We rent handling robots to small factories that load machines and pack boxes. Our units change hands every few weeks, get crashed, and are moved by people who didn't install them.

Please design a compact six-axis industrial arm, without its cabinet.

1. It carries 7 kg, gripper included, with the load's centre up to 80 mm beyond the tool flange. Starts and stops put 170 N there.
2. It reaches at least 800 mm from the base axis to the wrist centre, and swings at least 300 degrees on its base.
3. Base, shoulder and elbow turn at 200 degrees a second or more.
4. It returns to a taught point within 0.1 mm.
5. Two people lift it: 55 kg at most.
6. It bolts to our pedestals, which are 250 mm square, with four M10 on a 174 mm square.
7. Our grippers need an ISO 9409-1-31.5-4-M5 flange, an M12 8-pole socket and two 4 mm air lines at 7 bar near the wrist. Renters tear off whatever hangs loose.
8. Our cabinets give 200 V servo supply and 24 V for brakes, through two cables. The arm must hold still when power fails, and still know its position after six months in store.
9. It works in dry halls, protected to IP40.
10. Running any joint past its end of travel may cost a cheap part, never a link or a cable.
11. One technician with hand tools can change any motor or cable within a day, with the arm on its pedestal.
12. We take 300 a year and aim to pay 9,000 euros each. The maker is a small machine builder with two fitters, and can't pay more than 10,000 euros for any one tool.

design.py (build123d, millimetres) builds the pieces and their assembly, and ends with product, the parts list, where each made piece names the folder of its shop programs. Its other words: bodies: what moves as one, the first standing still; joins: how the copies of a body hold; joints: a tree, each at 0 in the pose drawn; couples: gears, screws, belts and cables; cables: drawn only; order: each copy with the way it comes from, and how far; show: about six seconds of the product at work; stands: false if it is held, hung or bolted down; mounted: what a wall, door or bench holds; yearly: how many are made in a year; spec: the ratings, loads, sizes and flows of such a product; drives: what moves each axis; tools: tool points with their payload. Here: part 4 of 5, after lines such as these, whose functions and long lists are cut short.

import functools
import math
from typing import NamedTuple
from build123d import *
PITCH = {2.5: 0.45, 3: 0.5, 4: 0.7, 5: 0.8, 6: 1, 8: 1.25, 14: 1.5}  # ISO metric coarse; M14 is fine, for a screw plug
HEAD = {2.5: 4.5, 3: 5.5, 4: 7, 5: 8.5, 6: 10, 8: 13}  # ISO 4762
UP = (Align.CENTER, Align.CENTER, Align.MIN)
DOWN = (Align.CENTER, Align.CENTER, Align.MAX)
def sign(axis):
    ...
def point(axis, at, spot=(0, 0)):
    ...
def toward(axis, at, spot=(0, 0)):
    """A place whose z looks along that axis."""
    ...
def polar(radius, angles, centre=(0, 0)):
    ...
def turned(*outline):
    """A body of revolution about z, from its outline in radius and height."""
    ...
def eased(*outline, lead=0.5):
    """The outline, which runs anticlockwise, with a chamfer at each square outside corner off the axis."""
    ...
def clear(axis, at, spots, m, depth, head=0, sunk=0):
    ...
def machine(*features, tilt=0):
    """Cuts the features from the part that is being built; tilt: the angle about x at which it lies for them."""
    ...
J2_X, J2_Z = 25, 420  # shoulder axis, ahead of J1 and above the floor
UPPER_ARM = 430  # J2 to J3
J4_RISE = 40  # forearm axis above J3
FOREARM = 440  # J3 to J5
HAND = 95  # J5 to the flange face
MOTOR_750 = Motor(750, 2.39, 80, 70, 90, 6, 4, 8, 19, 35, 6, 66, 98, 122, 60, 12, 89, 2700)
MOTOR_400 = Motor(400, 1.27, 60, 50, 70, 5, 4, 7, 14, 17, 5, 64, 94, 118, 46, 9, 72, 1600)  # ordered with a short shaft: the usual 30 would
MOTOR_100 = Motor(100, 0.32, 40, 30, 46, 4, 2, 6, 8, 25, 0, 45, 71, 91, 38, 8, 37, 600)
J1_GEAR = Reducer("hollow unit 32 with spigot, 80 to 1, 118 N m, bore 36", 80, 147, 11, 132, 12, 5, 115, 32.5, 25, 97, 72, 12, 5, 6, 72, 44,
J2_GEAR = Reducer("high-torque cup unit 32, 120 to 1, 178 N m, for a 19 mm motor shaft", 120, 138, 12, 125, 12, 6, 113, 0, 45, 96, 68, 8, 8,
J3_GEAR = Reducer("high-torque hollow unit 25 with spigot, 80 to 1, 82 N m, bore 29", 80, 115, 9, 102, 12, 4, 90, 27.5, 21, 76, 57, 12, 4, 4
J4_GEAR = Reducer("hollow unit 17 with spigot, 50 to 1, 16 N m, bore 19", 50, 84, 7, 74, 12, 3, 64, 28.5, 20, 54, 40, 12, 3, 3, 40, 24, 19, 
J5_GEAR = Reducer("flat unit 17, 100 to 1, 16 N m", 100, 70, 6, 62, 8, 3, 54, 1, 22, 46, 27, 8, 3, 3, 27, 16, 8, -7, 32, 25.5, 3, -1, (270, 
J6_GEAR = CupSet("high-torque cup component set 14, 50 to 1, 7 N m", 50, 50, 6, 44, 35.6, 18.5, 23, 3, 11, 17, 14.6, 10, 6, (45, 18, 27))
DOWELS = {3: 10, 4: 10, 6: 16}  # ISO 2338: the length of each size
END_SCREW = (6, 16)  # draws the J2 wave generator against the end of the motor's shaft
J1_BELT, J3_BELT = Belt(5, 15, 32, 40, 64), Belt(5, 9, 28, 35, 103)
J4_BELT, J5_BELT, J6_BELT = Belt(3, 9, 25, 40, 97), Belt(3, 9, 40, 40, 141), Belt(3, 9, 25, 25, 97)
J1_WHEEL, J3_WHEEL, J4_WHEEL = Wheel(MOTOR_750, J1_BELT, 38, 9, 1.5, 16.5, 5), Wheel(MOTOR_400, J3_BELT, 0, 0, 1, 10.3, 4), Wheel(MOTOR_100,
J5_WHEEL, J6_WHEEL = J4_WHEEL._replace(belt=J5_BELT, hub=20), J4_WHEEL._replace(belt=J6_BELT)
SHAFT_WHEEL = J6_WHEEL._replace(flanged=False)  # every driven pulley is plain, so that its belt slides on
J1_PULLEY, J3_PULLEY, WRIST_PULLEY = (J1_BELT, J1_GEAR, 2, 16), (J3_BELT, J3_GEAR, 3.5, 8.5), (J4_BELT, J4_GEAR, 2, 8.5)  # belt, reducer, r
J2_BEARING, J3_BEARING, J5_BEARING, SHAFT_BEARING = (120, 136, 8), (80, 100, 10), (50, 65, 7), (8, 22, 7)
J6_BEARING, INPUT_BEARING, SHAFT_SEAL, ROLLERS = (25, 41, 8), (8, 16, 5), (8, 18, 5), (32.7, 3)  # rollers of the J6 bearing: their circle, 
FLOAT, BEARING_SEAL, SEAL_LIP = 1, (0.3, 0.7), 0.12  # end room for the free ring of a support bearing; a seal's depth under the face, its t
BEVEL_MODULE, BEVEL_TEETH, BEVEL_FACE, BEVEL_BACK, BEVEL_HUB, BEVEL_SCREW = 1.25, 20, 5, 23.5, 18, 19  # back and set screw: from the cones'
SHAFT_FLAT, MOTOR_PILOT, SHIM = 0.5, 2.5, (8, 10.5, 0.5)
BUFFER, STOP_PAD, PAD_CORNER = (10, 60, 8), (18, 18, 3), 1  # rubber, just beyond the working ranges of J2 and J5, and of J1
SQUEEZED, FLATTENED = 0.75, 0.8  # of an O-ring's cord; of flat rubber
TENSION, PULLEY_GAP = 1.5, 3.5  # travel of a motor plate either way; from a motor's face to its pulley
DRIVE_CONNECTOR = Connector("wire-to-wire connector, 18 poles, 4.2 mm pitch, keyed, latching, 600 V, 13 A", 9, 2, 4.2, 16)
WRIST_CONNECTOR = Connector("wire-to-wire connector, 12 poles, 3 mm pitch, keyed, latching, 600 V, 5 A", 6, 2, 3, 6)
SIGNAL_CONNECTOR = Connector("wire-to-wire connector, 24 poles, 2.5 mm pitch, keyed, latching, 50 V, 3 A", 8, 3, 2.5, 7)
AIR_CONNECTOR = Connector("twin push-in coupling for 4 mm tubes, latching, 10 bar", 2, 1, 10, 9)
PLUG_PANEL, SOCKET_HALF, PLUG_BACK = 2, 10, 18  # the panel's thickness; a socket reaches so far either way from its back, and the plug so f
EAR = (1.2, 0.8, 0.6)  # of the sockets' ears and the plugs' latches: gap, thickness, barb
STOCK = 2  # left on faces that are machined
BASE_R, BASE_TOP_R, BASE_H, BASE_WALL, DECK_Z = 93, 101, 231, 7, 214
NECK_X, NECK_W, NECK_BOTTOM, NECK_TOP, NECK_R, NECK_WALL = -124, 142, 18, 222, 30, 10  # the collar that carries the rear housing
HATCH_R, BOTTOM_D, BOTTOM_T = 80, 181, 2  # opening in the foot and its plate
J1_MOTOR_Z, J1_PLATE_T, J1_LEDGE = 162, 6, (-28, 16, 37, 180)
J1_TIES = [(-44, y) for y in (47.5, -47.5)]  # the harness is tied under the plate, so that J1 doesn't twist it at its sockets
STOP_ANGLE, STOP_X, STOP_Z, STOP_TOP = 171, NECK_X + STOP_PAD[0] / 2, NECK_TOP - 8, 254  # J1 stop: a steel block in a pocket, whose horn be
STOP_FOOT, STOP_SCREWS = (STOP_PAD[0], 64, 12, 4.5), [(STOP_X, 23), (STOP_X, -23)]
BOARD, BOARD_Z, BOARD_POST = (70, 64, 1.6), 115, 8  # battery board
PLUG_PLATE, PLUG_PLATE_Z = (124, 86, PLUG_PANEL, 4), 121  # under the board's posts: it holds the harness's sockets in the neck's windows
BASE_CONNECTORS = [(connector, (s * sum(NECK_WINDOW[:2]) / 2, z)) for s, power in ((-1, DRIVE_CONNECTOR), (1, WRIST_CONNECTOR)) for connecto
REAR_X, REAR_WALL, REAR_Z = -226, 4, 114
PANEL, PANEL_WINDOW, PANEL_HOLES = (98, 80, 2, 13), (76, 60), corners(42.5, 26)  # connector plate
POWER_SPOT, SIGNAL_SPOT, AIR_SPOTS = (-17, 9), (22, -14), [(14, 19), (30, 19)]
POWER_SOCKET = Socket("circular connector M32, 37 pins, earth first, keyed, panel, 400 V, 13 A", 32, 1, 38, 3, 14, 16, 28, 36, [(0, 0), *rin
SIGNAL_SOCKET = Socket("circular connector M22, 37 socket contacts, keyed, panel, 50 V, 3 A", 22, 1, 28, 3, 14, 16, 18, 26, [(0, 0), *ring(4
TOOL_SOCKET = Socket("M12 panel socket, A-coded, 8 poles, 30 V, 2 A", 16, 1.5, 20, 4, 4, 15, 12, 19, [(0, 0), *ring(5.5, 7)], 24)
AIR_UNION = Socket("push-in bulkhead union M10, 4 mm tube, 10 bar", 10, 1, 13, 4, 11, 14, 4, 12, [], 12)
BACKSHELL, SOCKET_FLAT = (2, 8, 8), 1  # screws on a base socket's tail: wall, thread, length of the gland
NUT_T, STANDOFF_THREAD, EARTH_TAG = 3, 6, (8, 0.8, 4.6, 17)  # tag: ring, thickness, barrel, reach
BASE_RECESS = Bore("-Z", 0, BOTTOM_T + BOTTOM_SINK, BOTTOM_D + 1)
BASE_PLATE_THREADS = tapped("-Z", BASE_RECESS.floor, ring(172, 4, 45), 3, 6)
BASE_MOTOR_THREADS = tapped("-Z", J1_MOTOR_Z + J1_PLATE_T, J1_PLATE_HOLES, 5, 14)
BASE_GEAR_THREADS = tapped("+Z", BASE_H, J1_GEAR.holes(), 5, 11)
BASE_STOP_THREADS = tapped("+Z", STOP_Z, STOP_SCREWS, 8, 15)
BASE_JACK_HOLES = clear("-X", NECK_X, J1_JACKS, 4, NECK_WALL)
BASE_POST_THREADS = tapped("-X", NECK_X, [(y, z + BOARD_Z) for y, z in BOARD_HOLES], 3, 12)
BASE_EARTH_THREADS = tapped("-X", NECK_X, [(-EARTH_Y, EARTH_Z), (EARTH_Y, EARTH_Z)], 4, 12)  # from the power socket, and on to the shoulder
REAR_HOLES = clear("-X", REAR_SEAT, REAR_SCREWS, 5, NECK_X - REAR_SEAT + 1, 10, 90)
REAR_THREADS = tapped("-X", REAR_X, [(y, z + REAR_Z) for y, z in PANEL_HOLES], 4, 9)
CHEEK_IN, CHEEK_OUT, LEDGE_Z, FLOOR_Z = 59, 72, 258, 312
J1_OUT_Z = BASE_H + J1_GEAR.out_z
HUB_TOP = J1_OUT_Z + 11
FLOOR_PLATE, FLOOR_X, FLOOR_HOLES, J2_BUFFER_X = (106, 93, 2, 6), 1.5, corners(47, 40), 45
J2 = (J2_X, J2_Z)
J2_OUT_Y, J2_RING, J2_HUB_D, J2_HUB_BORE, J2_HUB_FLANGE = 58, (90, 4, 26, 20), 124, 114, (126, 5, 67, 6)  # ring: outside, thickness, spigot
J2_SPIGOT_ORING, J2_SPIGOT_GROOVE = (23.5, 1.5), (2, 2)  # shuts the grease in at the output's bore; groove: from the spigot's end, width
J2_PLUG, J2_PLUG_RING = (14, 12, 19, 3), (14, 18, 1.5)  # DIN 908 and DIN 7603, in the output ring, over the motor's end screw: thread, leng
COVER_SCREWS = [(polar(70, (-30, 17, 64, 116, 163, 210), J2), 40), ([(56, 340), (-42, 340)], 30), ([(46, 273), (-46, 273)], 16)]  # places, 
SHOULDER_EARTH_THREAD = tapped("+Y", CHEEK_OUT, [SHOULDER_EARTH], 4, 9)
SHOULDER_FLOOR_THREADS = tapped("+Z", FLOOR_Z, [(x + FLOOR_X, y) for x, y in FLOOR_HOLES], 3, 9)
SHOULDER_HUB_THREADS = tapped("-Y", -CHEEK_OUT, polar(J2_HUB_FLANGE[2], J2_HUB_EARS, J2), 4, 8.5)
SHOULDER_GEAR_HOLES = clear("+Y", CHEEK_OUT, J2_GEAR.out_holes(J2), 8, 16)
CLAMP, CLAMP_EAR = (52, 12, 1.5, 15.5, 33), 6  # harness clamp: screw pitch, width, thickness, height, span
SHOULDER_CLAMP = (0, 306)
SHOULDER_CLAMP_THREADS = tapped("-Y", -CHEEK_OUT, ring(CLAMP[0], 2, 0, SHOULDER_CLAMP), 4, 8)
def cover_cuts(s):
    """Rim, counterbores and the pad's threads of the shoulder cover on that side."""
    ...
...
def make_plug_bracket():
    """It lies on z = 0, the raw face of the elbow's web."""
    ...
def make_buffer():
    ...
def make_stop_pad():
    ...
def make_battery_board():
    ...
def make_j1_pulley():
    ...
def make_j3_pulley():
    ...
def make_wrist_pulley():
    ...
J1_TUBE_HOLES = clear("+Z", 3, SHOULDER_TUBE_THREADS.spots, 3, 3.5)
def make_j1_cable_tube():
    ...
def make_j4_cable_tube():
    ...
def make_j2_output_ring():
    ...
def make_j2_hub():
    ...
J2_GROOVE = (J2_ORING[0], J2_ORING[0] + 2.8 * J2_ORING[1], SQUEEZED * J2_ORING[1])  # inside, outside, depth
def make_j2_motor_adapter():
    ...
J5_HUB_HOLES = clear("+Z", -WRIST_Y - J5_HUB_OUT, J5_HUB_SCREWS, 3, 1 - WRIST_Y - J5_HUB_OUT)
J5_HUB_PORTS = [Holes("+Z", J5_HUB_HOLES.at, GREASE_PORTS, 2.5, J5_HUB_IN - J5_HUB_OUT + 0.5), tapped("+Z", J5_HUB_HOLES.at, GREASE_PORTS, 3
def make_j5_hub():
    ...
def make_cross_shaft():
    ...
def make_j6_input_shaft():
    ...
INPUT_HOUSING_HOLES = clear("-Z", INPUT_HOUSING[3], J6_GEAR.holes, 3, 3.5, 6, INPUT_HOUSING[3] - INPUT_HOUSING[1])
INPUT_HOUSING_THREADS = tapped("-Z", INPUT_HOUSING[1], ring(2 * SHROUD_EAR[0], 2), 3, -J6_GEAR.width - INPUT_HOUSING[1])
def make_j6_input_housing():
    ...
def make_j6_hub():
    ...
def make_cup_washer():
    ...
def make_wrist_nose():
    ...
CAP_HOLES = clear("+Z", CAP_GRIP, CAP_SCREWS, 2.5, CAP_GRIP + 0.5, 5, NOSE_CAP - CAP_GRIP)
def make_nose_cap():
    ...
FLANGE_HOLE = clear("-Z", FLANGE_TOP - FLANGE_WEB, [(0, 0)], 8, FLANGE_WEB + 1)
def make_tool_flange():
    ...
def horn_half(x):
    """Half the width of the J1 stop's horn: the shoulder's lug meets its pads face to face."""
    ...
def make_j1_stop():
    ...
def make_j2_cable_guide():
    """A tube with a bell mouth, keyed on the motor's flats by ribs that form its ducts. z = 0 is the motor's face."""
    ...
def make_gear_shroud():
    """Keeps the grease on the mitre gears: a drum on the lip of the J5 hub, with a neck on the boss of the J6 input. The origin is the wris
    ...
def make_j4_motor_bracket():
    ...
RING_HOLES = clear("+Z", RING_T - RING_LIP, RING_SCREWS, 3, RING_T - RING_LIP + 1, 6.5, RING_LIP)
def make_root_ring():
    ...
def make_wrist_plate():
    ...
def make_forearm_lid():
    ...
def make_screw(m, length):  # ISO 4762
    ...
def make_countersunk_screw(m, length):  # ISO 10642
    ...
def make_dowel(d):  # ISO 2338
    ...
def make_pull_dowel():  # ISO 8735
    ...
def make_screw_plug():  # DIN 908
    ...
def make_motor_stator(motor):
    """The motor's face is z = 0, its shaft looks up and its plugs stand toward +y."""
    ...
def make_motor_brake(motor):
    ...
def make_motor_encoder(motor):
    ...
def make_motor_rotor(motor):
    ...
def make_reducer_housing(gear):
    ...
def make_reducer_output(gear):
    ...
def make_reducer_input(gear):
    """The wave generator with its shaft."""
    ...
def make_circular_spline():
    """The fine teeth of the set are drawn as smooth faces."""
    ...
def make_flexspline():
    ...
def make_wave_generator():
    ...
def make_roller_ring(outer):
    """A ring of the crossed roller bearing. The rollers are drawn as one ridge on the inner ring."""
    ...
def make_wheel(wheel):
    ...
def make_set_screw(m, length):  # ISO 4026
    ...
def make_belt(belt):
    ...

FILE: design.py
def make_mitre_gear():
    """The cones' apex is the origin, and the hub looks up. Each gap is an involute on the back cone, run in toward the apex."""
    m, half = BEVEL_MODULE, math.sqrt(0.5)
    cone = m * BEVEL_TEETH / 2 / half  # also the pitch radius of the equivalent spur gear
    toe, base = 1 - BEVEL_FACE / cone, cone * math.cos(math.radians(20))

    def involute(r):
        return math.tan(a := math.acos(min(base / r, 1))) - a

    def on_back_cone(h, k=1):
        return k * half * (cone + h), k * half * (cone - h)

    flank = []
    for h in (-1.25 * m, -0.8 * m, -0.4 * m, 0, 0.5 * m, m, 1.3 * m):
        angle = ((math.pi * m / 2 + 0.08) / 2 / cone + involute(cone + h) - involute(cone)) / half
        r, z = on_back_cone(h)
        flank.append(Vector(r * math.cos(angle), r * math.sin(angle), z))
    flank = [p * (cone / half / (p.X + p.Z)) for p in flank]
    outline = flank + [Vector(p.X, -p.Y, p.Z) for p in flank[::-1]]
    gap = Solid.make_loft([Wire.make_polygon([p * k for p in outline]) for k in (toe - 0.1, 1.1)], True)
    bore, heel, front = SHAFT_BEARING[0] / 2, on_back_cone(-2 * m), on_back_cone(-2 * m, toe)
    with BuildPart() as gear:
        add(turned((bore, front[1]), front, on_back_cone(m, toe), on_back_cone(m), heel, (BEVEL_HUB / 2, heel[1]), (BEVEL_HUB / 2, BEVEL_BACK), (bore + 1.3, BEVEL_BACK), (bore, BEVEL_BACK)))
        with PolarLocations(0, BEVEL_TEETH):
            add(gap, mode=Mode.SUBTRACT)
        add(span("X", 0, BEVEL_HUB, 2, (0, BEVEL_SCREW)), mode=Mode.SUBTRACT)
    return gear.part


def make_bearing_ring(bearing, outer):
    """A ring of a thin section bearing, with the groove of the balls."""
    bore, outside, width = bearing
    pitch, ball = (bore + outside) / 4, (outside - bore) / 4
    a, b = (pitch + 0.3 * ball, outside / 2) if outer else (bore / 2, pitch - 0.3 * ball)
    with BuildPart() as part:
        with BuildSketch(Plane.XZ):
            Polygon(*eased((a, 0), (b, 0), (b, width), (a, width), lead=0.3), align=None)
            with Locations((pitch, width / 2)):
                Circle(0.51 * ball, mode=Mode.SUBTRACT)
        revolve(axis=Axis.Z)
    return part.part


def make_bearing_balls(bearing):
    bore, outside, width = bearing
    pitch, ball = (bore + outside) / 4, (outside - bore) / 4
    with BuildPart() as balls:
        with BuildSketch(Plane.XZ):  # the cage
            with Locations((pitch, width / 2 + 0.2 * ball)):
                Rectangle(0.35 * ball, 0.8 * ball)
        revolve(axis=Axis.Z)
        with Locations((0, 0, width / 2)):
            with PolarLocations(pitch, round(2.6 * pitch / ball)):
                Sphere(ball / 2)
    return balls.part


def make_bearing_seal(bearing):
    """Sits in the outer ring; its lip runs on the inner one."""
    bore, outside, _ = bearing
    pitch, ball = (bore + outside) / 4, (outside - bore) / 4
    return make_sleeve(2 * (pitch - 0.3 * ball - SEAL_LIP), 2 * (pitch + 0.3 * ball), BEARING_SEAL[1])


def make_sleeve(bore, outside, length):
    """A shim, a spacer, or a ring of a miniature bearing."""
    with BuildPart() as sleeve:
        Cylinder(outside / 2, length, align=UP)
        Hole(bore / 2)
    return sleeve.part


def make_o_ring(bore, cord):
    with BuildPart() as part:
        Torus((bore + cord) / 2, cord / 2)
    return part.part


def make_shaft_seal(bore, outside, w):
    """Its lip looks up."""
    r, h = bore / 2, (outside - bore) / 2
    case = [(0.93, 0), (1, 0.1), (1, 0.9), (0.93, 1), (0.76, 1), (0.72, 0.95), (0.72, 0.28)]
    lip = [(0.3, 0.28), (0.25, 0.42), (0.4, 0.6), (0.4, 0.88), (0.3, 0.95), (0.23, 0.95), (0, 0.72), (0.2, 0.28), (0.22, 0)]
    return turned(*[(r + a * h, b * w) for a, b in case], *[(r + a * w, b * w) for a, b in lip])


def make_v_ring():
    """Its back is z = 0. It is stretched over its boss and drawn 1.2 into that, and its lip 0.2 into the face that it runs on."""
    (height, width), bore = V_RING, J3_BOSS_R - 1.2
    section = [(J3_BOSS_R + a * height, b * width) for a, b in ((0.75, 0), (0.75, 0.4), (0.25, 0.4), (1, 0.92))]
    return turned((bore, 0), *section, (J3_BOSS_R + height - 0.5, width + 0.2), (J3_BOSS_R, 0.55 * width), (bore, 0.5 * width))


def make_blanking_plug():
    r, wall = ACCESS_D / 2, FORK_X - MOTOR_WINDOW[1]
    return turned((0, 0), (r - 2, 0), (r - 2, -wall - 1.6), (r - 0.6, -wall - 1.6), (r + 0.5, -wall - 0.5), (r, -wall - 0.4), (r, 0), (r + 2.5, 0), (r + 2, 1.5), (0, 1.5))


def make_socket_shell(socket):
    r, bore = socket.thread / 2, socket.bore / 2
    nose = [(r, socket.flange_t), (r, socket.front)] if socket.front > socket.flange_t else []
    with BuildPart() as shell:
        add(turned(*eased((bore, -socket.tail), (r, -socket.tail), (r, 0), (socket.flange / 2, 0), (socket.flange / 2, socket.flange_t), *nose, (bore, socket.front), lead=0.4)))
        if socket.gland:
            add(block(r - SOCKET_FLAT, r, -r, r, -socket.tail, 0), mode=Mode.SUBTRACT)
            add(block(-1, 1, bore - 1, bore + 0.5, socket.front - 9, socket.front - 1))  # the key
    return shell.part

def make_socket_insert(socket):
    r, floor = socket.bore / 2, socket.front - 9
    with BuildPart() as insert:
        add(span("Z", -socket.tail, floor, r))
        if socket.pins:
            add([span("Z", floor, socket.front - 2, socket.bore / 35, spot) for spot in socket.contacts])
        else:
            add(span("Z", floor, socket.front - 0.5, r - 1.5))
            with Locations(level(socket.front)):
                with Locations(*socket.contacts):
                    Hole(socket.bore / 28, 8)
                with Locations((0, r - 1.5)):  # the key
                    Hole(0.5, 9)
    return insert.part


def make_socket_nut(socket):
    with BuildPart() as nut:
        with BuildSketch():
            RegularPolygon(socket.nut / 2, 6, major_radius=False, rotation=30)
            Circle(0.56 * socket.nut, mode=Mode.INTERSECT)
            Circle(socket.thread / 2, mode=Mode.SUBTRACT)
        extrude(amount=-NUT_T)
    return nut.part


def make_backshell(socket):
    (wall, engaged, gland), r, bore = BACKSHELL, socket.thread / 2, socket.gland / 2
    with BuildPart() as backshell:
        add(turned((bore, -gland), (r - 1, -gland), (r + wall, -2), (r + wall, engaged), (r, engaged), (r, 0), (bore, 0)))
    return backshell.part


def make_connector_socket(connector):
    """A stop at each end lies behind the panel, and an ear snaps out in front of it. The plug's latch falls into the window in its side."""
    (length, width), (gap, arm, barb), mouth = connector.size, EAR, SOCKET_HALF
    inner, outer = length / 2 + gap, length / 2 + gap + arm
    with BuildPart() as socket:
        with BuildSketch(Plane.XZ):
            ear = [(outer, mouth), (outer, PLUG_PANEL + 3), (outer + barb, PLUG_PANEL + 0.5), (outer + barb, PLUG_PANEL), (outer, PLUG_PANEL), (outer, 0.5), (inner, 0.5), (inner, mouth - 1)]
            side = [*ear, (length / 2, mouth - 1), (length / 2, 0), (outer + 1.5, 0), (outer + 1.5, -1.5), (length / 2, -1.5), (length / 2, -SOCKET_HALF)]
            Polygon(*side[::-1], *[(-x, z) for x, z in side], align=None)
        extrude(amount=width / 2, both=True)
        add(block(-2.2, 2.2, 0, width, mouth - 5.7, mouth - 3), mode=Mode.SUBTRACT)
        add(block(*about((length - 1.3, width - 1.3)), PLUG_PANEL, mouth), mode=Mode.SUBTRACT)
    return socket.part


def make_connector_plug(connector):
    (length, width), (gap, arm, barb), mouth = connector.size, EAR, SOCKET_HALF
    side, hook = width / 2, mouth - 3
    with BuildPart() as part:
        add([block(*about((length - 1.5, width - 1.5)), PLUG_PANEL + 0.2, mouth), block(*about((length, width)), mouth, PLUG_BACK)])
        with BuildSketch(along(-2)):  # the latch
            latch = [(side + gap, PLUG_BACK - 1), (side + gap, hook), (side - barb, hook), (side - barb, hook - 0.5), (side + gap, hook - 2.5), (side + gap + arm, hook - 2.5)]
            Polygon((side, PLUG_BACK), (side, PLUG_BACK - 1), *latch, (side + gap + arm, PLUG_BACK), align=None)
        extrude(amount=4)
    return part.part


def make_tie_mount():
    length, width, height, base = TIE_MOUNT
    with BuildPart() as mount:
        add(slab("Z", 0, height, *about((width, length)), 2))
        add(block(*about((length, 5.5)), base + 4.2, height - 1.3), mode=Mode.SUBTRACT)  # for the tie
        machine(clear("+Z", base, [(0, 0)], 4, base, 7.6, height))
    return mount.part


def make_standoff():
    with BuildPart() as standoff:
        with BuildSketch():
            RegularPolygon(HEAD[3] / 2, 6, major_radius=False)
        extrude(amount=BOARD_POST)
        Cylinder(1.5, STANDOFF_THREAD, align=DOWN)
        with Locations((0, 0, BOARD_POST)):
            Hole(1.5, STANDOFF_THREAD)
    return standoff.part


def make_earth_tag():
    outside, thickness, barrel, reach = EARTH_TAG
    with BuildPart() as tag:
        with BuildSketch():
            Circle(outside / 2)
            Rectangle(barrel - 1, reach - 8, align=(Align.CENTER, Align.MIN))
            Circle(2.15, mode=Mode.SUBTRACT)
        extrude(amount=thickness)
        add(span("Y", reach - 10, reach, barrel / 2, (0, barrel / 2)))
    return tag.part


# ================================================================ places
BASE = Rot(0, 0, -90)
ARM = BASE * Pos(J2_X, 0, J2_Z)
ELBOW = ARM * Pos(0, 0, UPPER_ARM)
WRIST = ELBOW * Pos(FOREARM, 0, J4_RISE)
OVER = Rot(180, 0, 0)


class Drive(NamedTuple):
    """Where the parts of a belt drive stand."""

    motor: Location
    rotor: Location
    wheel: Location
    belt: Location
    driven: Location


def belt_drive(link, wheel, axis, face, spot, centre, gap, roll=0):
    """The motor's shaft looks along the axis from its face; its pulley begins a gap further on, and drives the wheel at the centre."""
    run = Plane(point(axis, face, spot), point(axis, 0, centre) - point(axis, 0, spot), point(axis, sign(axis)))
    frame, rise, belt = link * run.location, Pos(0, 0, gap + wheel.middle), wheel.belt
    return Drive(link * toward(axis, face, spot) * Rot(0, 0, roll), frame * belt.wheel(0), frame * belt.wheel(0) * Pos(0, 0, gap), frame * rise, frame * belt.wheel(1))


def clocked(seat, drive):
    """A reducer's input, turned as the belt's teeth hold it."""
    return Plane(seat.position, drive.driven.x_axis.direction, seat.z_axis.direction).location


J1_DRIVE = belt_drive(BASE, J1_WHEEL, "+Z", J1_MOTOR_Z, (-J1_BELT.centres, 0), (0, 0), PULLEY_GAP, 180)
J3_DRIVE = belt_drive(ARM, J3_WHEEL, "+Y", J3_MOTOR_Y, J3_MOTOR, J3, J3_PULLEY_GAP)
J4_DRIVE = belt_drive(ELBOW, J4_WHEEL, "+X", J4_MOTOR_X, J4_MOTOR, J4, J4_PULLEY_GAP)
J5_DRIVE = belt_drive(WRIST, J5_WHEEL, "+Y", WRIST_MOTOR_Y, (-J5_BELT.centres, 0), (0, 0), PULLEY_GAP, 180)
J6_DRIVE = belt_drive(WRIST, J6_WHEEL, "-Y", -WRIST_MOTOR_Y, (-J6_BELT.centres, 0), (0, 0), PULLEY_GAP)
J2_MOTOR = ARM * toward("+Y", J2_SEAT_Y - J2_ADAPTER[1]) * Rot(0, 0, 180)
J1_SEAT, J2_SEAT, J3_SEAT = BASE * toward("+Z", BASE_H), ARM * toward("+Y", J2_SEAT_Y), ELBOW * toward("-Y", J3_SEAT_Y)
J4_SEAT, J5_SEAT, J6_SEAT = ELBOW * toward("+X", ELBOW_FRONT, J4), WRIST * toward("-Y", J5_SEAT_Y + J5_GEAR.flange), WRIST * toward("-Z", J6_GEAR_Z)
J1_INPUT, J3_INPUT, J4_INPUT, J5_INPUT = clocked(J1_SEAT, J1_DRIVE), clocked(J3_SEAT, J3_DRIVE), clocked(J4_SEAT, J4_DRIVE), clocked(J5_SEAT, J5_DRIVE)
SHAFT = clocked(WRIST * toward("-Y", 0), J6_DRIVE)  # the cross shaft, from the wrist centre
MITRE = WRIST * toward("-Z", 0) * Rot(0, 0, 180 / BEVEL_TEETH - J6_BELT.wheel(1).orientation.Z)
SHAFT_PULLEY = SHAFT * Pos(0, 0, SHIM[2] - J5_HUB_OUT)
J6_INPUT, CAP_AT = MITRE * Pos(0, 0, -J6_GEAR_Z), J6_SEAT * Pos(0, 0, J6_CAP_Z)
SHAFT_BEARINGS = [SHAFT * Pos(0, 0, at) for at in (-J5_HUB_IN, -J5_HUB_OUT - SHAFT_BEARING[2])]
J5_HUB_AT = WRIST * toward("-Y", -WRIST_Y)
SHAFT_SEAL_AT = SHAFT * Pos(0, 0, (SHAFT_SEAL[2] - J5_HUB_IN - J5_HUB_OUT) / 2) * OVER  # between the two bearings, with its lip toward the gears
J2_BEARING_AT, J3_BEARING_AT, J5_BEARING_AT = ARM * toward("+Y", -BARREL_Y), ELBOW * toward("+Y", ELBOW_SPIGOT_END.floor), WRIST * toward("+Y", J5_HUB_OUT)
OUTPUTS = {"J1": (J1_SEAT, J1_GEAR), "J2": (J2_SEAT, J2_GEAR), "J3": (J3_SEAT, J3_GEAR), "J4": (J4_SEAT, J4_GEAR), "J5": (J5_SEAT, J5_GEAR)}
DOWEL_AT = {axis: seat * Pos(gear.pin_pcd / 2, 0, gear.out_z - DOWELS[gear.pin] / 2) for axis, (seat, gear) in OUTPUTS.items()}
DOWEL_AT["J6"] = J6_SEAT * Pos(*J6_DOWEL, J6_HUB_END - DOWELS[3] / 2)
J2_RING_AT = BASE * toward("+Y", CHEEK_OUT, J2)
TIE_BRACKET_AT, PLUG_BRACKET_AT = ELBOW * toward("-Y", J3_WEB_Y) * Rot(0, 0, 180), ELBOW * toward("-Y", J3_WEB_Y - STOCK)
CONNECTOR_AT = [
    *[(connector, BASE * toward("-X", NECK_X, spot) * Rot(0, 0, -math.copysign(90, spot[0]))) for connector, spot in BASE_CONNECTORS],
    *[(connector, ELBOW * toward("-X", PLUG_BRACKET[0], spot)) for connector, spot in ELBOW_CONNECTORS],
]
STOP_PADS = [BASE * Pos(STOP_X, s * horn_half(STOP_X), STOP_TOP - STOP_PAD[1] / 2) * Rot(0, 0, s * (STOP_ANGLE - 180)) * Rot(-90 * s, 0, 0) for s in (1, -1)]
J2_BUFFERS = [BASE * Pos(FLOOR_X + s * J2_BUFFER_X, 0, FLOOR_Z + FLOOR_PLATE[2]) for s in (1, -1)]
J5_BUFFERS = [WRIST * toward("+X", FORK_X, (0, s * (TIP_R - BUFFER[0] / 2))) * Rot(0, 0, 90) for s in (1, -1)]
OVAL_AT = [ELBOW * Rot(0, 0, angle) * Pos(0, -OVAL_Y, 0) for angle in (0, 180)]
SIDE_AT = [WRIST * Rot(angle, 0, 0) * Pos(0, -SIDE_Y, 0) for angle in (0, 180)]
HATCH_AT = ARM * Rot(-HATCH_TILT, 0, 0)
PANEL_AT = BASE * toward("-X", REAR_X, (0, REAR_Z)) * Pos(0, 0, PANEL[2]) * OVER  # the plate's outer face, looking in
WELL_AT, TIE_MOUNT_AT = WRIST * Pos(0, 0, SERVICE_Z + WELL_T), WRIST * Pos(*WELL_SOCKET, TIE_MOUNT_Z)
J1_TIES_AT = [BASE * toward("-Z", J1_MOTOR_Z, spot) * Rot(0, 0, 90) for spot in J1_TIES]
PLATE_AT, FLANGE_AT = WRIST * Pos(0, 0, WRIST_BOTTOM - PLATE_T), WRIST * Pos(0, 0, -HAND)
POWER_AT, SIGNAL_AT = (PANEL_AT * Pos(*spot) * OVER for spot in (POWER_SPOT, SIGNAL_SPOT))
*WELL_UNIONS, TOOL_SOCKET_AT = (WELL_AT * Pos(*spot, FLATTENED * SEAL_RING) for spot in (*WELL_AIR, WELL_SOCKET))
PANEL_UNIONS, UNDER_WELL = [PANEL_AT * Pos(*spot) * OVER for spot in AIR_SPOTS], Pos(0, 0, -WELL_T - FLATTENED * SEAL_RING)
BOARD_AT = BASE * toward("-X", NECK_X - PLUG_PANEL - BOARD_POST, (0, BOARD_Z)) * Rot(0, 0, 180)


def on(place, holes, lift=0):
    return [place * hole for hole in holes.places(lift)]


def from_behind(place, spots, depth):
    """Screws whose heads lie that far under the place."""
    return [place * Pos(x, y, -depth) * OVER for x, y in spots]


def motor_screws(place, motor):
    return from_behind(place, motor.holes, motor.flange)


def pulley_screws(place, gear, pulley):
    return from_behind(place, gear.in_holes, pulley[3] - gear.in_z)


def output_screws(seat, gear, grip):
    return [seat * Pos(x, y, gear.out_z + grip) for x, y in gear.out_holes()]


def set_screw_places(place, wheel):
    return [place * Rot(0, 0, angle) * toward("+X", head, (0, z)) for angle, z, _, head in wheel.set_screws]


def seals(place, bearing):
    depth, thickness = BEARING_SEAL
    return [place * Pos(0, 0, at) * make_bearing_seal(bearing) for at in (depth, bearing[2] - depth - thickness)]


def connector_halves(make, connector):
    half = make(connector)
    return [place * half for kind, place in CONNECTOR_AT if kind is connector]


# What each set of socket screws holds: the body that it moves with, its thread, its length, its places.
# All are class 12.9 and go in with medium thread locker, as the set screws do; it also seals the threads that go through. The earth screws go in dry.
SCREWS = {
    "bottom plate": ("base", 3, 6, on(BASE, BASE_PLATE_THREADS, BOTTOM_T)),
    "J1 motor": ("base", 6, 14, motor_screws(J1_DRIVE.motor, MOTOR_750)),
    "J1 plate": ("base", 5, 16, on(BASE, BASE_MOTOR_THREADS, J1_PLATE_T)),
    "J1 jacks": ("base", 4, 20, on(BASE, BASE_JACK_HOLES)),
    "J1 ties": ("base", 4, 8, [place * Pos(0, 0, TIE_MOUNT[3]) for place in J1_TIES_AT]),
    "J1 pulley": ("J1 input", 4, 20, pulley_screws(J1_INPUT, J1_GEAR, J1_PULLEY)),
    "J1 reducer": ("base", 5, 20, on(BASE, BASE_GEAR_THREADS, J1_GEAR.flange)),
    "J1 stop": ("base", 8, 25, on(BASE, BASE_STOP_THREADS, STOP_FOOT[2])),
    "board": ("base", 3, 6, on(BASE, BASE_POST_THREADS, PLUG_PANEL + BOARD_POST + BOARD[2])),
    "earth": ("base", 4, 8, on(BASE, BASE_EARTH_THREADS, EARTH_TAG[1])),
    "rear housing": ("base", 5, 20, on(BASE, REAR_HOLES)),
    "connector plate": ("base", 4, 8, on(BASE, REAR_THREADS, PANEL[2])),
    "J1 output": ("shoulder", 5, 20, output_screws(J1_SEAT, J1_GEAR, HUB_TOP - J1_OUT_Z)),
    "J1 tube": ("shoulder", 3, 8, on(BASE * Pos(0, 0, HUB_TOP), J1_TUBE_HOLES)),
    "floor plate": ("shoulder", 3, 8, on(BASE, SHOULDER_FLOOR_THREADS, FLOOR_PLATE[2])),
    "J2 output": ("shoulder", 8, 30, on(BASE, SHOULDER_GEAR_HOLES, J2_RING[1])),
    "J2 hub": ("shoulder", 4, 12, on(BASE, SHOULDER_HUB_THREADS, J2_HUB_FLANGE[1])),
    "clamp": ("shoulder", 4, 8, on(BASE, SHOULDER_CLAMP_THREADS, CLAMP[2])),
    "shoulder earth": ("shoulder", 4, 8, on(BASE, SHOULDER_EARTH_THREAD, EARTH_TAG[1])),
    **{f"{side} shoulder cover {length}": ("shoulder", 5, length, on(BASE, holes)) for side, s in (("near", -1), ("far", 1)) for (_, length), holes in zip(COVER_SCREWS, cover_cuts(s)[1])},
    "J2 reducer": ("upper arm", 6, 25, on(ARM, ARM_GEAR_THREADS, J2_GEAR.flange)),
    "J2 adapter": ("upper arm", 5, 16, from_behind(J2_SEAT, J2_GEAR.in_holes, J2_ADAPTER[1])),
    "J2 motor": ("upper arm", 6, 16, motor_screws(J2_MOTOR, MOTOR_750)),
    "J2 shaft": ("J2 rotor", *END_SCREW, [J2_SEAT * Pos(0, 0, J2_GEAR.out_z + J2_GEAR.tip)]),
    "J2 guide": ("upper arm", 3, 10, from_behind(J2_MOTOR, GUIDE_SCREWS, GUIDE_FOOT[1])),
    "J3 motor": ("upper arm", 5, 12, motor_screws(J3_DRIVE.motor, MOTOR_400)),
    "J3 plate": ("upper arm", 4, 10, on(ARM, ARM_MOTOR_THREADS, J3_PLATE[2])),
    "J3 pulley": ("J3 input", 3, 12, pulley_screws(J3_INPUT, J3_GEAR, J3_PULLEY)),
    "J3 reducer": ("upper arm", 4, 16, on(ARM, ARM_ELBOW_THREADS, J3_GEAR.flange)),
    "arm clamp": ("upper arm", 4, 8, on(ARM, SIDE_CLAMP_THREADS, CLAMP[2])),
    **{f"side piece {length}": ("upper arm", 8, length, on(ARM, holes)) for (_, length), holes in zip(SIDE_SCREWS, SIDE_HOLES)},
    **{f"{side} oval cover": ("upper arm", 4, 10, on(place, OVAL_HOLES)) for side, place in zip(("near", "far"), OVAL_AT)},
    "J3 output": ("elbow", 4, 14, [TIE_BRACKET_AT * Pos(*spot) for spot in J3_GEAR.out_holes() if spot not in TIE_SCREWS]),
    "tie bracket": ("elbow", 4, 16, [TIE_BRACKET_AT * Pos(*spot, TIE_BRACKET[4]) for spot in TIE_SCREWS]),
    "plug bracket": ("elbow", 3, 12, on(ELBOW, ELBOW_PLUG_HOLES)),
    "J4 motor": ("elbow", 4, 10, motor_screws(J4_DRIVE.motor, MOTOR_100)),
    "J4 bracket": ("elbow", 4, 10, [ELBOW * toward("+X", ELBOW_SLOT_SEATS[0].floor, spot) for spot in BRACKET_SCREWS]),
    "J4 pulley": ("J4 input", 3, 12, pulley_screws(J4_INPUT, J4_GEAR, WRIST_PULLEY)),
    "J4 reducer": ("elbow", 3, 12, on(ELBOW, ELBOW_GEAR_THREADS, J4_GEAR.flange)),
    "root ring": ("elbow", 3, 16, on(J4_SEAT, RING_HOLES)),
    "box plate": ("elbow", 3, 8, on(ELBOW, ELBOW_BOX_THREADS, BOX_PLATE_T)),
    "J4 output": ("forearm", 3, 12, output_screws(J4_SEAT, J4_GEAR, ROOT_WALL)),
    "J5 motor": ("forearm", 4, 10, motor_screws(J5_DRIVE.motor, MOTOR_100)),
    "J6 motor": ("forearm", 4, 10, motor_screws(J6_DRIVE.motor, MOTOR_100)),
    **{f"{axis} plate": ("forearm", 3, 10, on(WRIST, holes, WRIST_MOTOR_PLATE[3])) for axis, holes in zip(("J6", "J5"), FOREARM_PLATE_THREADS)},
    "J5 pulley": ("J5 input", 3, 12, pulley_screws(J5_INPUT, J5_GEAR, WRIST_PULLEY)),
    "J5 reducer": ("forearm", 3, 12, on(WRIST, FOREARM_GEAR_THREADS, J5_GEAR.flange)),
    **{f"{side} forearm cover": ("forearm", 3, 12, on(place, SIDE_COVER_HOLES)) for side, place in zip(("near", "far"), SIDE_AT)},
    "tie mount": ("forearm", 4, 8, [TIE_MOUNT_AT * Pos(0, 0, TIE_MOUNT[3])]),
    "service plate": ("forearm", 3, 10, on(WRIST, FOREARM_WELL_THREADS, SERVICE_Z + WELL_T - WELL_Z)),
    "lid": ("forearm", 3, 8, on(WRIST, FOREARM_LID_THREADS, LID_WALL)),
    "belly plate": ("forearm", 3, 8, on(WRIST, FOREARM_BELLY_THREADS, BELLY_PLATE[2])),
    "J5 output": ("wrist", 3, 10, output_screws(J5_SEAT, J5_GEAR, J5_OUT_Y - WRIST_IN[1])),
    "J5 hub": ("wrist", 3, 16, on(J5_HUB_AT, J5_HUB_HOLES)),
    "wrist plate": ("wrist", 4, 12, on(PLATE_AT, PLATE_HOLES[0])),
    "nose": ("wrist", 3, 12, on(PLATE_AT, PLATE_HOLES[1])),
    "nose cap": ("wrist", 2.5, 10, on(CAP_AT, CAP_HOLES)),
    "J6 reducer": ("wrist", 3, 16, on(J6_SEAT, INPUT_HOUSING_HOLES)),
    "shroud": ("wrist", 3, 6, on(J6_SEAT, INPUT_HOUSING_THREADS, SHROUD_EAR[2])),
    "J6 shaft": ("J6 input", 3, 6, [J6_INPUT * Pos(0, 0, END_WASHER[2])]),
    "J6 cup": ("flange", 3, 10, from_behind(J6_SEAT, J6_GEAR.boss_holes, J6_GEAR.boss_t + CUP_WASHER - J6_GEAR.cup)),
    "tool flange": ("flange", 8, 16, on(FLANGE_AT, FLANGE_HOLE)),
}
SUNK_SCREW = (3, 8)
TOP_SCREWS, HATCH_SCREWS = on(ELBOW, ELBOW_TOP_THREADS, TOP_PLATE[2]), on(HATCH_AT, ARM_HATCH_THREADS, HATCH[2])


def screws(m, length):
    return [place * make_screw(m, length) for _, *size, places in SCREWS.values() if size == [m, length] for place in places]


def screw_names(label):
    _, m, length, places = SCREWS[label]
    before = list(SCREWS.values())[: list(SCREWS).index(label)]
    first = 1 + sum(len(earlier) for _, *size, earlier in before if size == [m, length])
    return [f"Screw M{m}x{length}-{first + k}" for k in range(len(places))]


if __name__ == "__main__":
    stator, brake, encoder, rotor = ({motor.watts: make(motor) for motor in (MOTOR_750, MOTOR_400, MOTOR_100)} for make in (make_motor_stator, make_motor_brake, make_motor_encoder, make_motor_rotor))
    oval_cover, forearm_cover, wrist_pulley, wrist_motor_plate = make_oval_cover(), make_forearm_cover(), make_wrist_pulley(), make_wrist_motor_plate()
    mitre_gear, dowel, standoff, shim = make_mitre_gear(), {d: make_dowel(d) for d in DOWELS}, make_standoff(), make_sleeve(*SHIM)
    inner_608, outer_608 = make_sleeve(SHAFT_BEARING[0], 12.5, SHAFT_BEARING[2]), make_sleeve(12.6, *SHAFT_BEARING[1:])
    inner_688, outer_688 = make_sleeve(INPUT_BEARING[0], 10.6, INPUT_BEARING[2]), make_sleeve(10.7, *INPUT_BEARING[1:])
    harness_clamp, sunk_screw = make_harness_clamp(), make_countersunk_screw(*SUNK_SCREW)
    set_m3, set_m4, set_m5 = make_set_screw(3, 4), make_set_screw(4, 4), make_set_screw(5, 5)
    buffer, stop_pad, earth_tag, small_wheel = make_buffer(), make_stop_pad(), make_earth_tag(), make_wheel(J4_WHEEL)
    air_union, air_nut, air_ring = make_socket_shell(AIR_UNION), make_socket_nut(AIR_UNION), make_sleeve(AIR_UNION.thread, AIR_UNION.flange, SEAL_RING)
    small_motors, small_wheels = (J4_DRIVE, J5_DRIVE, J6_DRIVE), (J4_DRIVE.wheel, J5_DRIVE.wheel, J6_DRIVE.wheel, SHAFT_PULLEY)
    assembly = Compound(children=[
        BASE * make_base(),  # Base-1

        BASE * toward("-Z", BASE_RECESS.floor) * make_bottom_plate(),  # Bottom plate-1
        BASE * make_rear_housing(),  # Rear housing-1
        PANEL_AT * make_connector_plate(),  # Connector plate-1
        BOARD_AT * make_battery_board(),  # Battery board-1
        BASE * toward("+X", NECK_X - PLUG_PANEL, (0, PLUG_PLATE_Z)) * make_plug_plate(),  # Plug plate-1
        BASE * Pos(-J1_BELT.centres, 0, J1_MOTOR_Z) * make_j1_motor_plate(),  # J1 motor plate-1
        J1_INPUT * Pos(0, 0, J1_GEAR.in_z) * make_j1_pulley(),  # J1 pulley-1
        BASE * Pos(0, 0, STOP_Z) * make_j1_stop(),  # J1 stop-1
        *[place * stop_pad for place in STOP_PADS],  # Stop pad
        *[place * buffer for place in J2_BUFFERS + J5_BUFFERS],  # Buffer
        BASE * make_shoulder(),  # Shoulder-1
        BASE * Pos(0, 0, HUB_TOP) * make_j1_cable_tube(),  # J1 cable tube-1
        BASE * Pos(FLOOR_X, 0, FLOOR_Z) * make_floor_plate(),  # Floor plate-1
        J2_RING_AT * make_j2_output_ring(),  # J2 output ring-1
        BASE * toward("-Y", -CHEEK_OUT, J2) * make_j2_hub(),  # J2 hub-1
        *[place * harness_clamp for place in (BASE * toward("-Y", -CHEEK_OUT, SHOULDER_CLAMP), ARM * toward("-Y", SIDE_CLAMP_Y, SIDE_CLAMP))],  # Harness clamp
        BASE * make_near_shoulder_cover(),  # Near shoulder cover-1
        BASE * make_far_shoulder_cover(),  # Far shoulder cover-1
        ARM * make_upper_arm(),  # Upper arm-1
        ARM * make_side_piece(),  # Side piece-1
        J2_MOTOR * make_j2_motor_adapter(),  # J2 motor adapter-1
        J2_MOTOR * make_j2_cable_guide(),  # J2 cable guide-1
        J3_DRIVE.motor * make_j3_motor_plate(),  # J3 motor plate-1
        J3_INPUT * Pos(0, 0, J3_GEAR.in_z) * make_j3_pulley(),  # J3 pulley-1
        HATCH_AT * toward("+Y", HATCH_Y, HATCH_MID) * make_hatch_plate(),  # Hatch plate-1
        *[place * oval_cover for place in OVAL_AT],  # Oval cover
        ELBOW * make_elbow(),  # Elbow-1
        TIE_BRACKET_AT * make_tie_bracket(),  # Tie bracket-1
        PLUG_BRACKET_AT * make_plug_bracket(),  # Plug bracket-1
        ELBOW * Pos(TOP_X, 0, TOP_Z) * make_elbow_top_plate(),  # Elbow top plate-1
        ELBOW * toward("-Z", BOX_BOTTOM, ((BOX_FRONT + BOX_BACK) / 2, 0)) * make_elbow_bottom_plate(),  # Elbow bottom plate-1
        J4_DRIVE.motor * make_j4_motor_bracket(),  # J4 motor bracket-1
        J4_SEAT * make_root_ring(),  # Root ring-1
        *[place * Pos(0, 0, gear.in_z) * wrist_pulley for place, gear in ((J4_INPUT, J4_GEAR), (J5_INPUT, J5_GEAR))],  # Wrist pulley
        WRIST * make_forearm(),  # Forearm-1
        J4_SEAT * Pos(0, 0, J4_GEAR.out_z) * make_j4_cable_tube(),  # J4 cable tube-1
        *[drive.motor * wrist_motor_plate for drive in (J5_DRIVE, J6_DRIVE)],  # Wrist motor plate
        *[place * forearm_cover for place in SIDE_AT],  # Forearm cover
        WRIST * Pos(WELL_X, 0, SERVICE_Z) * make_service_plate(),  # Service plate-1
        WRIST * Pos(WELL_X, 0, WELL_Z) * make_well_gasket(),  # Well gasket-1
        WRIST * Pos(0, 0, LID_Z) * make_forearm_lid(),  # Forearm lid-1
        WRIST * toward("-Z", BELLY_Z, (BELLY_X, 0)) * make_belly_plate(),  # Belly plate-1
        WRIST * make_wrist(),  # Wrist-1
        J5_HUB_AT * make_j5_hub(),  # J5 hub-1
        SHAFT * make_cross_shaft(),  # Cross shaft-1
        PLATE_AT * make_wrist_plate(),  # Wrist plate-1
        J6_SEAT * make_wrist_nose(),  # Wrist nose-1
        CAP_AT * make_nose_cap(),  # Nose cap-1
        J6_SEAT * make_j6_input_housing(),  # J6 input housing-1
        J6_INPUT * make_j6_input_shaft(),  # J6 input shaft-1
        WRIST * make_gear_shroud(),  # Gear shroud-1
        J6_SEAT * make_j6_hub(),  # J6 hub-1
        J6_SEAT * Pos(0, 0, J6_GEAR.cup - J6_GEAR.boss_t - CUP_WASHER) * make_cup_washer(),  # Cup washer-1
        FLANGE_AT * make_tool_flange(),  # Tool flange-1
        *[place * stator[750] for place in (J1_DRIVE.motor, J2_MOTOR)],  # 750 W stator
        *[place * brake[750] for place in (J1_DRIVE.motor, J2_MOTOR)],  # 750 W brake
        *[place * encoder[750] for place in (J1_DRIVE.motor, J2_MOTOR)],  # 750 W encoder
        *[place * rotor[750] for place in (J1_DRIVE.rotor, J2_MOTOR)],  # 750 W rotor
        J3_DRIVE.motor * stator[400],  # 400 W stator-1
        J3_DRIVE.motor * brake[400],  # 400 W brake-1
        J3_DRIVE.motor * encoder[400],  # 400 W encoder-1
        J3_DRIVE.rotor * rotor[400],  # 400 W rotor-1
        *[drive.motor * stator[100] for drive in small_motors],  # 100 W stator
        *[drive.motor * brake[100] for drive in small_motors],  # 100 W brake
        *[drive.motor * encoder[100] for drive in small_motors],  # 100 W encoder
        *[drive.rotor * rotor[100] for drive in small_motors],  # 100 W rotor
        J1_SEAT * make_reducer_housing(J1_GEAR),  # J1 reducer housing-1
        J1_SEAT * make_reducer_output(J1_GEAR),  # J1 reducer output-1
        J1_INPUT * make_reducer_input(J1_GEAR),  # J1 reducer input-1
        J2_SEAT * make_reducer_housing(J2_GEAR),  # J2 reducer housing-1
        J2_SEAT * make_reducer_output(J2_GEAR),  # J2 reducer output-1
        J2_MOTOR * Pos(0, 0, J2_ADAPTER[1]) * make_reducer_input(J2_GEAR),  # J2 reducer input-1
        J3_SEAT * make_reducer_housing(J3_GEAR),  # J3 reducer housing-1
        J3_SEAT * make_reducer_output(J3_GEAR),  # J3 reducer output-1
        J3_INPUT * make_reducer_input(J3_GEAR),  # J3 reducer input-1
        J4_SEAT * make_reducer_housing(J4_GEAR),  # J4 reducer housing-1
        J4_SEAT * make_reducer_output(J4_GEAR),  # J4 reducer output-1
        J4_INPUT * make_reducer_input(J4_GEAR),  # J4 reducer input-1
        J5_SEAT * make_reducer_housing(J5_GEAR),  # J5 reducer housing-1
        J5_SEAT * make_reducer_output(J5_GEAR),  # J5 reducer output-1
        J5_INPUT * make_reducer_input(J5_GEAR),  # J5 reducer input-1
        J6_SEAT * make_circular_spline(),  # J6 reducer housing-1
        J6_SEAT * make_flexspline(),  # J6 reducer output-1
        J6_INPUT * make_wave_generator(),  # J6 reducer input-1
        J1_DRIVE.wheel * make_wheel(J1_WHEEL),  # 32-tooth pulley-1
        J3_DRIVE.wheel * make_wheel(J3_WHEEL),  # 28-tooth pulley-1
        J5_DRIVE.wheel * make_wheel(J5_WHEEL),  # 40-tooth pulley-1
        *[drive.wheel * small_wheel for drive in (J4_DRIVE, J6_DRIVE)],  # 25-tooth pulley
        SHAFT_PULLEY * make_wheel(SHAFT_WHEEL),  # Plain 25-tooth pulley-1
        *[place * mitre_gear for place in (SHAFT, MITRE)],  # Mitre gear
        *[place * set_m5 for place in set_screw_places(J1_DRIVE.wheel, J1_WHEEL)],  # Set screw M5x5
        *[place * set_m4 for place in set_screw_places(J3_DRIVE.wheel, J3_WHEEL)],  # Set screw M4x4
        *[place * set_m4 for hub in small_wheels for place in set_screw_places(hub, J4_WHEEL)],  # Set screw M4x4
        *[hub * toward("+X", J4_WHEEL.set_screws[0][3], (0, BEVEL_SCREW)) * set_m4 for hub in (SHAFT, MITRE)],  # Set screw M4x4
        *[place * set_m3 for place in set_screw_places(J6_INPUT, J6_GEAR) + on(J5_HUB_AT, J5_HUB_PORTS[1])],  # Set screw M3x4
        J1_DRIVE.belt * make_belt(J1_BELT),  # J1 belt-1
        J3_DRIVE.belt * make_belt(J3_BELT),  # J3 belt-1
        J4_DRIVE.belt * make_belt(J4_BELT),  # J4 belt-1
        J5_DRIVE.belt * make_belt(J5_BELT),  # J5 belt-1
        J6_DRIVE.belt * make_belt(J6_BELT),  # J6 belt-1
        J2_BEARING_AT * make_bearing_ring(J2_BEARING, True),  # J2 bearing outer ring-1
        J2_BEARING_AT * make_bearing_ring(J2_BEARING, False),  # J2 bearing inner ring-1
        J2_BEARING_AT * make_bearing_balls(J2_BEARING),  # J2 bearing balls-1
        *seals(J2_BEARING_AT, J2_BEARING),  # J2 bearing seal
        J3_BEARING_AT * make_bearing_ring(J3_BEARING, True),  # J3 bearing outer ring-1
        J3_BEARING_AT * make_bearing_ring(J3_BEARING, False),  # J3 bearing inner ring-1
        J3_BEARING_AT * make_bearing_balls(J3_BEARING),  # J3 bearing balls-1
        *seals(J3_BEARING_AT, J3_BEARING),  # J3 bearing seal
        J5_BEARING_AT * make_bearing_ring(J5_BEARING, True),  # J5 bearing outer ring-1
        J5_BEARING_AT * make_bearing_ring(J5_BEARING, False),  # J5 bearing inner ring-1
        J5_BEARING_AT * make_bearing_balls(J5_BEARING),  # J5 bearing balls-1
        *seals(J5_BEARING_AT, J5_BEARING),  # J5 bearing seal
        J6_SEAT * Pos(0, 0, J6_BEARING_Z) * make_roller_ring(True),  # J6 bearing outer ring-1
        J6_SEAT * Pos(0, 0, J6_BEARING_Z) * make_roller_ring(False),  # J6 bearing inner ring-1
        *[place * outer_608 for place in SHAFT_BEARINGS],  # 608 outer ring
        *[place * inner_608 for place in SHAFT_BEARINGS],  # 608 inner ring
        *[J6_SEAT * Pos(0, 0, at) * outer_688 for at in INPUT_BEARINGS],  # 688 outer ring
        *[J6_SEAT * Pos(0, 0, at) * inner_688 for at in INPUT_BEARINGS],  # 688 inner ring
        *[SHAFT * Pos(0, 0, at) * shim for at in (BEVEL_BACK, -J5_HUB_OUT)],  # Shim
        MITRE * Pos(0, 0, BEVEL_BACK) * shim,  # Shim-3
        J6_INPUT * make_sleeve(*END_WASHER),  # End washer-1
        ARM * toward("-Y", PRONG_IN, J3) * make_v_ring(),  # V-ring-1
        J2_SEAT * Pos(0, 0, J2_ORING[1] / 2 - J2_GROOVE[2] - 0.25) * make_o_ring(*J2_ORING),  # J2 O-ring-1
        J2_RING_AT * Pos(0, 0, J2_SPIGOT_GROOVE[0] + J2_SPIGOT_GROOVE[1] / 2 - J2_RING[3]) * make_o_ring(*J2_SPIGOT_ORING),  # J2 spigot O-ring-1
        J4_SEAT * Pos(0, 0, J4_GEAR.out_z + SQUEEZED * J4_ORING[1] / 2) * make_o_ring(*J4_ORING),  # J4 O-ring-1
        WRIST * Pos(0, 0, NOSE_END + FLANGE_STEP[1]) * make_shaft_seal(*NOSE_SEAL),  # Shaft seal-1
        SHAFT_SEAL_AT * make_shaft_seal(*SHAFT_SEAL),  # Cross shaft seal-1
        J2_RING_AT * Pos(0, 0, J2_RING[1]) * make_sleeve(*J2_PLUG_RING),  # Copper ring-1
        J2_RING_AT * Pos(0, 0, J2_RING[1] + J2_PLUG_RING[2]) * make_screw_plug(),  # Screw plug-1
        WRIST * toward("+X", FORK_X) * make_blanking_plug(),  # Blanking plug-1
        *[place * dowel[6] for place in (*on(ARM, ARM_DOWEL, -ARM_DOWEL.depth + 0.5), DOWEL_AT["J1"])],  # Dowel
        DOWEL_AT["J2"] * make_pull_dowel(),  # Pull dowel-1
        DOWEL_AT["J3"] * dowel[4],  # Dowel 4x10-1
        *[DOWEL_AT[axis] * dowel[3] for axis in ("J4", "J5", "J6")],  # Dowel 3x10
        *[place * standoff for place in on(BASE, BASE_POST_THREADS, PLUG_PANEL)],  # Standoff
        *[place * make_tie_mount() for place in (TIE_MOUNT_AT, *J1_TIES_AT)],  # Tie mount
        *connector_halves(make_connector_socket, DRIVE_CONNECTOR),  # 18-pole socket
        *connector_halves(make_connector_plug, DRIVE_CONNECTOR),  # 18-pole plug
        *connector_halves(make_connector_socket, WRIST_CONNECTOR),  # 12-pole socket
        *connector_halves(make_connector_plug, WRIST_CONNECTOR),  # 12-pole plug
        *connector_halves(make_connector_socket, SIGNAL_CONNECTOR),  # 24-pole socket
        *connector_halves(make_connector_plug, SIGNAL_CONNECTOR),  # 24-pole plug
        *connector_halves(make_connector_socket, AIR_CONNECTOR),  # Twin air socket
        *connector_halves(make_connector_plug, AIR_CONNECTOR),  # Twin air plug
        *[place * Rot(0, 0, angle) * earth_tag for place, angle in zip(on(BASE, BASE_EARTH_THREADS) + on(BASE, SHOULDER_EARTH_THREAD), (90, -90, 0))],  # Earth tag
        POWER_AT * make_socket_shell(POWER_SOCKET),  # Power socket shell-1
        POWER_AT * make_socket_insert(POWER_SOCKET),  # Power socket insert-1
        POWER_AT * Pos(0, 0, -PANEL[2]) * make_socket_nut(POWER_SOCKET),  # Power socket nut-1
        POWER_AT * Pos(0, 0, -POWER_SOCKET.tail) * make_backshell(POWER_SOCKET),  # Power cable gland-1
        SIGNAL_AT * make_socket_shell(SIGNAL_SOCKET),  # Signal socket shell-1
        SIGNAL_AT * make_socket_insert(SIGNAL_SOCKET),  # Signal socket insert-1
        SIGNAL_AT * Pos(0, 0, -PANEL[2]) * make_socket_nut(SIGNAL_SOCKET),  # Signal socket nut-1
        SIGNAL_AT * Pos(0, 0, -SIGNAL_SOCKET.tail) * make_backshell(SIGNAL_SOCKET),  # Signal cable gland-1
        TOOL_SOCKET_AT * make_socket_shell(TOOL_SOCKET),  # Tool socket shell-1
        TOOL_SOCKET_AT * make_socket_insert(TOOL_SOCKET),  # Tool socket insert-1
        TOOL_SOCKET_AT * UNDER_WELL * make_socket_nut(TOOL_SOCKET),  # Tool socket nut-1
        WELL_AT * Pos(*WELL_SOCKET) * make_sleeve(TOOL_SOCKET.thread, TOOL_SOCKET.flange, SEAL_RING),  # Tool socket seal-1
        *[place * air_union for place in PANEL_UNIONS + WELL_UNIONS],  # Air union
        *[place * Pos(0, 0, -PANEL[2]) * air_nut for place in PANEL_UNIONS],  # Air union nut
        *[place * UNDER_WELL * air_nut for place in WELL_UNIONS],  # Air union nut
        *[WELL_AT * Pos(*spot) * air_ring for spot in WELL_AIR],  # Air union seal
        *[place * sunk_screw for place in TOP_SCREWS + HATCH_SCREWS],  # Countersunk screw
        *screws(2.5, 10),  # Screw M2.5x10
        *screws(3, 6),  # Screw M3x6
        *screws(3, 8),  # Screw M3x8
        *screws(3, 10),  # Screw M3x10
        *screws(3, 12),  # Screw M3x12
        *screws(3, 16),  # Screw M3x16
        *screws(4, 8),  # Screw M4x8
        *screws(4, 10),  # Screw M4x10
        *screws(4, 12),  # Screw M4x12
        *screws(4, 14),  # Screw M4x14
        *screws(4, 16),  # Screw M4x16
        *screws(4, 20),  # Screw M4x20
        *screws(5, 12),  # Screw M5x12
        *screws(5, 16),  # Screw M5x16
        *screws(5, 20),  # Screw M5x20
        *screws(5, 30),  # Screw M5x30
        *screws(5, 40),  # Screw M5x40
        *screws(6, 14),  # Screw M6x14
        *screws(6, 16),  # Screw M6x16
        *screws(6, 25),  # Screw M6x25
        *screws(8, 16),  # Screw M8x16
        *screws(8, 25),  # Screw M8x25
        *screws(8, 30),  # Screw M8x30
    ])


# ================================================================ the product
def copies(name, count, first=1):
    return [f"{name}-{first + k}" for k in range(count)]


def made(material, finish, *names):
    return {name: {"folder": name.lower().replace(" ", "_"), "material": material, "finish": finish} for name in names}


def bought(name, material, finish, grams, threads=()):
    return {"bought": name, "material": material, "finish": finish, "grams": round(grams, 1), **({"threads": list(threads)} if threads else {})}


def thread(d, start, end, male=False, pitch=0):
    return {"male": male, "d": d, "pitch": pitch or PITCH[d], "from": list(start), "to": list(end)}


def threads(m, spots, start, end):
    return [thread(m, (*spot, start), (*spot, end)) for spot in spots]


def motor_pieces(motor):
    name = f"AC servo motor {motor.watts} W, 200 V, {motor.torque} N m, 6000 rpm at most, 24 V brake, 17-bit absolute encoder, shaft {motor.shaft} x {motor.shaft_l} with oil seal"
    parts = {"stator": ("black paint", 0.5), "brake": ("dark grey paint", 0.22), "encoder": ("black plastic", 0.05), "rotor": ("bright steel", 0.23)}
    end = {"rotor": threads(END_SCREW[0], [(0, 0)], motor.shaft_l, motor.shaft_l - END_SCREW[1])} if motor is MOTOR_750 else {}
    return {f"{motor.watts} W {part}": bought(name, "steel", finish, share * motor.grams, end.get(part)) for part, (finish, share) in parts.items()}


def reducer_pieces(axis, gear):
    name, (housing, output, shaft) = f"strain wave reducer, {gear.name}", gear.grams
    in_housing = threads(gear.in_screw, gear.in_holes, 0, 2 * gear.in_screw) if axis == "J2" else ()
    in_shaft = () if in_housing else threads(gear.in_screw, gear.in_holes, gear.in_z, gear.in_z + 1.5 * gear.in_screw)
    return {
        f"{axis} reducer housing": bought(name, "alloy steel", "grey steel", housing, in_housing),
        f"{axis} reducer output": bought(name, "bearing steel", "bright steel", output, threads(gear.out_screw, gear.out_holes(), gear.out_z, gear.out_z - 2 * gear.out_screw)),
        f"{axis} reducer input": bought(name, "alloy steel", "bright steel", shaft, in_shaft),
    }


def cup_set_pieces(gear):
    name, (spline, cup, generator) = f"strain wave reducer, {gear.name}", gear.grams
    holes = [thread(3, (*polar(gear.shaft / 2, [angle])[0], z), (*polar(gear.hub / 2, [angle])[0], z)) for angle, z, _, _ in gear.set_screws]
    return {
        "J6 reducer housing": bought(name, "cast iron", "grey steel", spline),
        "J6 reducer output": bought(name, "alloy steel", "bright steel", cup),
        "J6 reducer input": bought(name, "bearing steel", "bright steel", generator, holes),
    }


def ring_pieces(piece, name, outer, inner):
    return {f"{piece} {side} ring": bought(name, "bearing steel", "ground steel", grams) for side, grams in (("outer", outer), ("inner", inner))}


def wheel_piece(wheel, grams):
    motor, belt = wheel.motor, wheel.belt
    name = f"timing pulley HTD {belt.pitch}M, {belt.n1} teeth, {belt.width} mm belt, bore {motor.shaft}" + ", keyway" * bool(motor.key) + ", no flanges" * (not wheel.flanged)
    holes = [thread(wheel.screw, (*polar(tip, [angle])[0], z), (*polar(wheel.hub / 2 or belt.radii[0] - 3, [angle])[0], z)) for angle, z, tip, _ in wheel.set_screws]
    return {"Plain " * (not wheel.flanged) + f"{belt.n1}-tooth pulley": bought(name, "aluminium 6061", "aluminium", grams, holes)}


def belt_piece(axis, belt):
    name = f"timing belt round-tooth {belt.pitch} mm, {belt.width} wide, endless, {belt.pitch * belt.teeth} long, {belt.teeth} teeth"
    return {f"{axis} belt": {**bought(name, "rubber", "black rubber", 0.00075 * belt.pitch**2 * belt.teeth * belt.width), "flexible": True}}


def bearing_pieces(axis, bearing, rating, grams):
    name = "thin section bearing {} x {} x {}, radial, 2RS, greased for life, {} kN".format(*bearing, rating)
    steel = {f"{axis} bearing {part}": bought(name, "bearing steel", "ground steel", share * grams) for part, share in (("outer ring", 0.46), ("inner ring", 0.4), ("balls", 0.14))}
    return {**steel, f"{axis} bearing seal": bought(name, "rubber NBR", "black rubber", 0.01 * grams)}


def socket_pieces(socket, shell, nut, insert=None):
    return {
        shell: bought(socket.name, "brass, nickel plated", "nickel", 0.75 * socket.grams, [thread(socket.thread, (0, 0, -socket.tail), (0, 0, 0), True, socket.pitch)]),
        nut: bought(socket.name, "brass, nickel plated", "nickel", 0.1 * socket.grams, [thread(socket.thread, (0, 0, -NUT_T), (0, 0, 0), False, socket.pitch)]),
        **({insert: bought(socket.name, "pa66", "black plastic", 0.15 * socket.grams)} if insert else {}),
    }


def gland_piece(socket):
    name = f"backshell M{socket.thread} with cable gland, {socket.gland - 6} to {socket.gland} mm"
    return bought(name, "brass, nickel plated", "nickel", socket.grams / 2, [thread(socket.thread, (0, 0, 0), (0, 0, BACKSHELL[1]), False, socket.pitch)])


PIECES = {
    **made("aluminium A356", "white paint", "Base", "Rear housing", "Shoulder", "Near shoulder cover", "Far shoulder cover", "Upper arm", "Side piece", "Oval cover", "Elbow", "Forearm", "Forearm cover", "Wrist"),
    **made("aluminium 5052-H32", "white paint", "Floor plate", "Hatch plate", "Elbow top plate", "Elbow bottom plate", "Belly plate"),
    **made("aluminium 5052-H32", "aluminium", "Bottom plate", "Service plate", "Plug plate"),
    **made("mild steel S235", "zinc steel", "J1 motor plate", "J3 motor plate", "Wrist motor plate"),
    **made("steel DC01", "zinc steel", "Harness clamp", "Connector plate", "Tie bracket", "Plug bracket", "Cup washer"),
    **made("aluminium 6061-T6", "aluminium", "J1 pulley", "J3 pulley", "Wrist pulley", "J2 motor adapter", "J4 motor bracket", "J5 hub", "J6 input housing"),
    **made("aluminium 6061-T6", "#d8a93a paint", "Root ring", "Wrist plate"),
    **made("aluminium 6061-T6", "white paint", "Wrist nose", "Nose cap"),
    **made("steel C45", "blackened steel", "J2 output ring", "J2 hub"),
    **made("structural steel S355", "blackened steel", "J1 stop"),
    **made("alloy steel 42CrMo4", "blackened steel", "Tool flange", "J6 hub"),
    **made("alloy steel 42CrMo4", "ground steel", "Cross shaft", "J6 input shaft"),
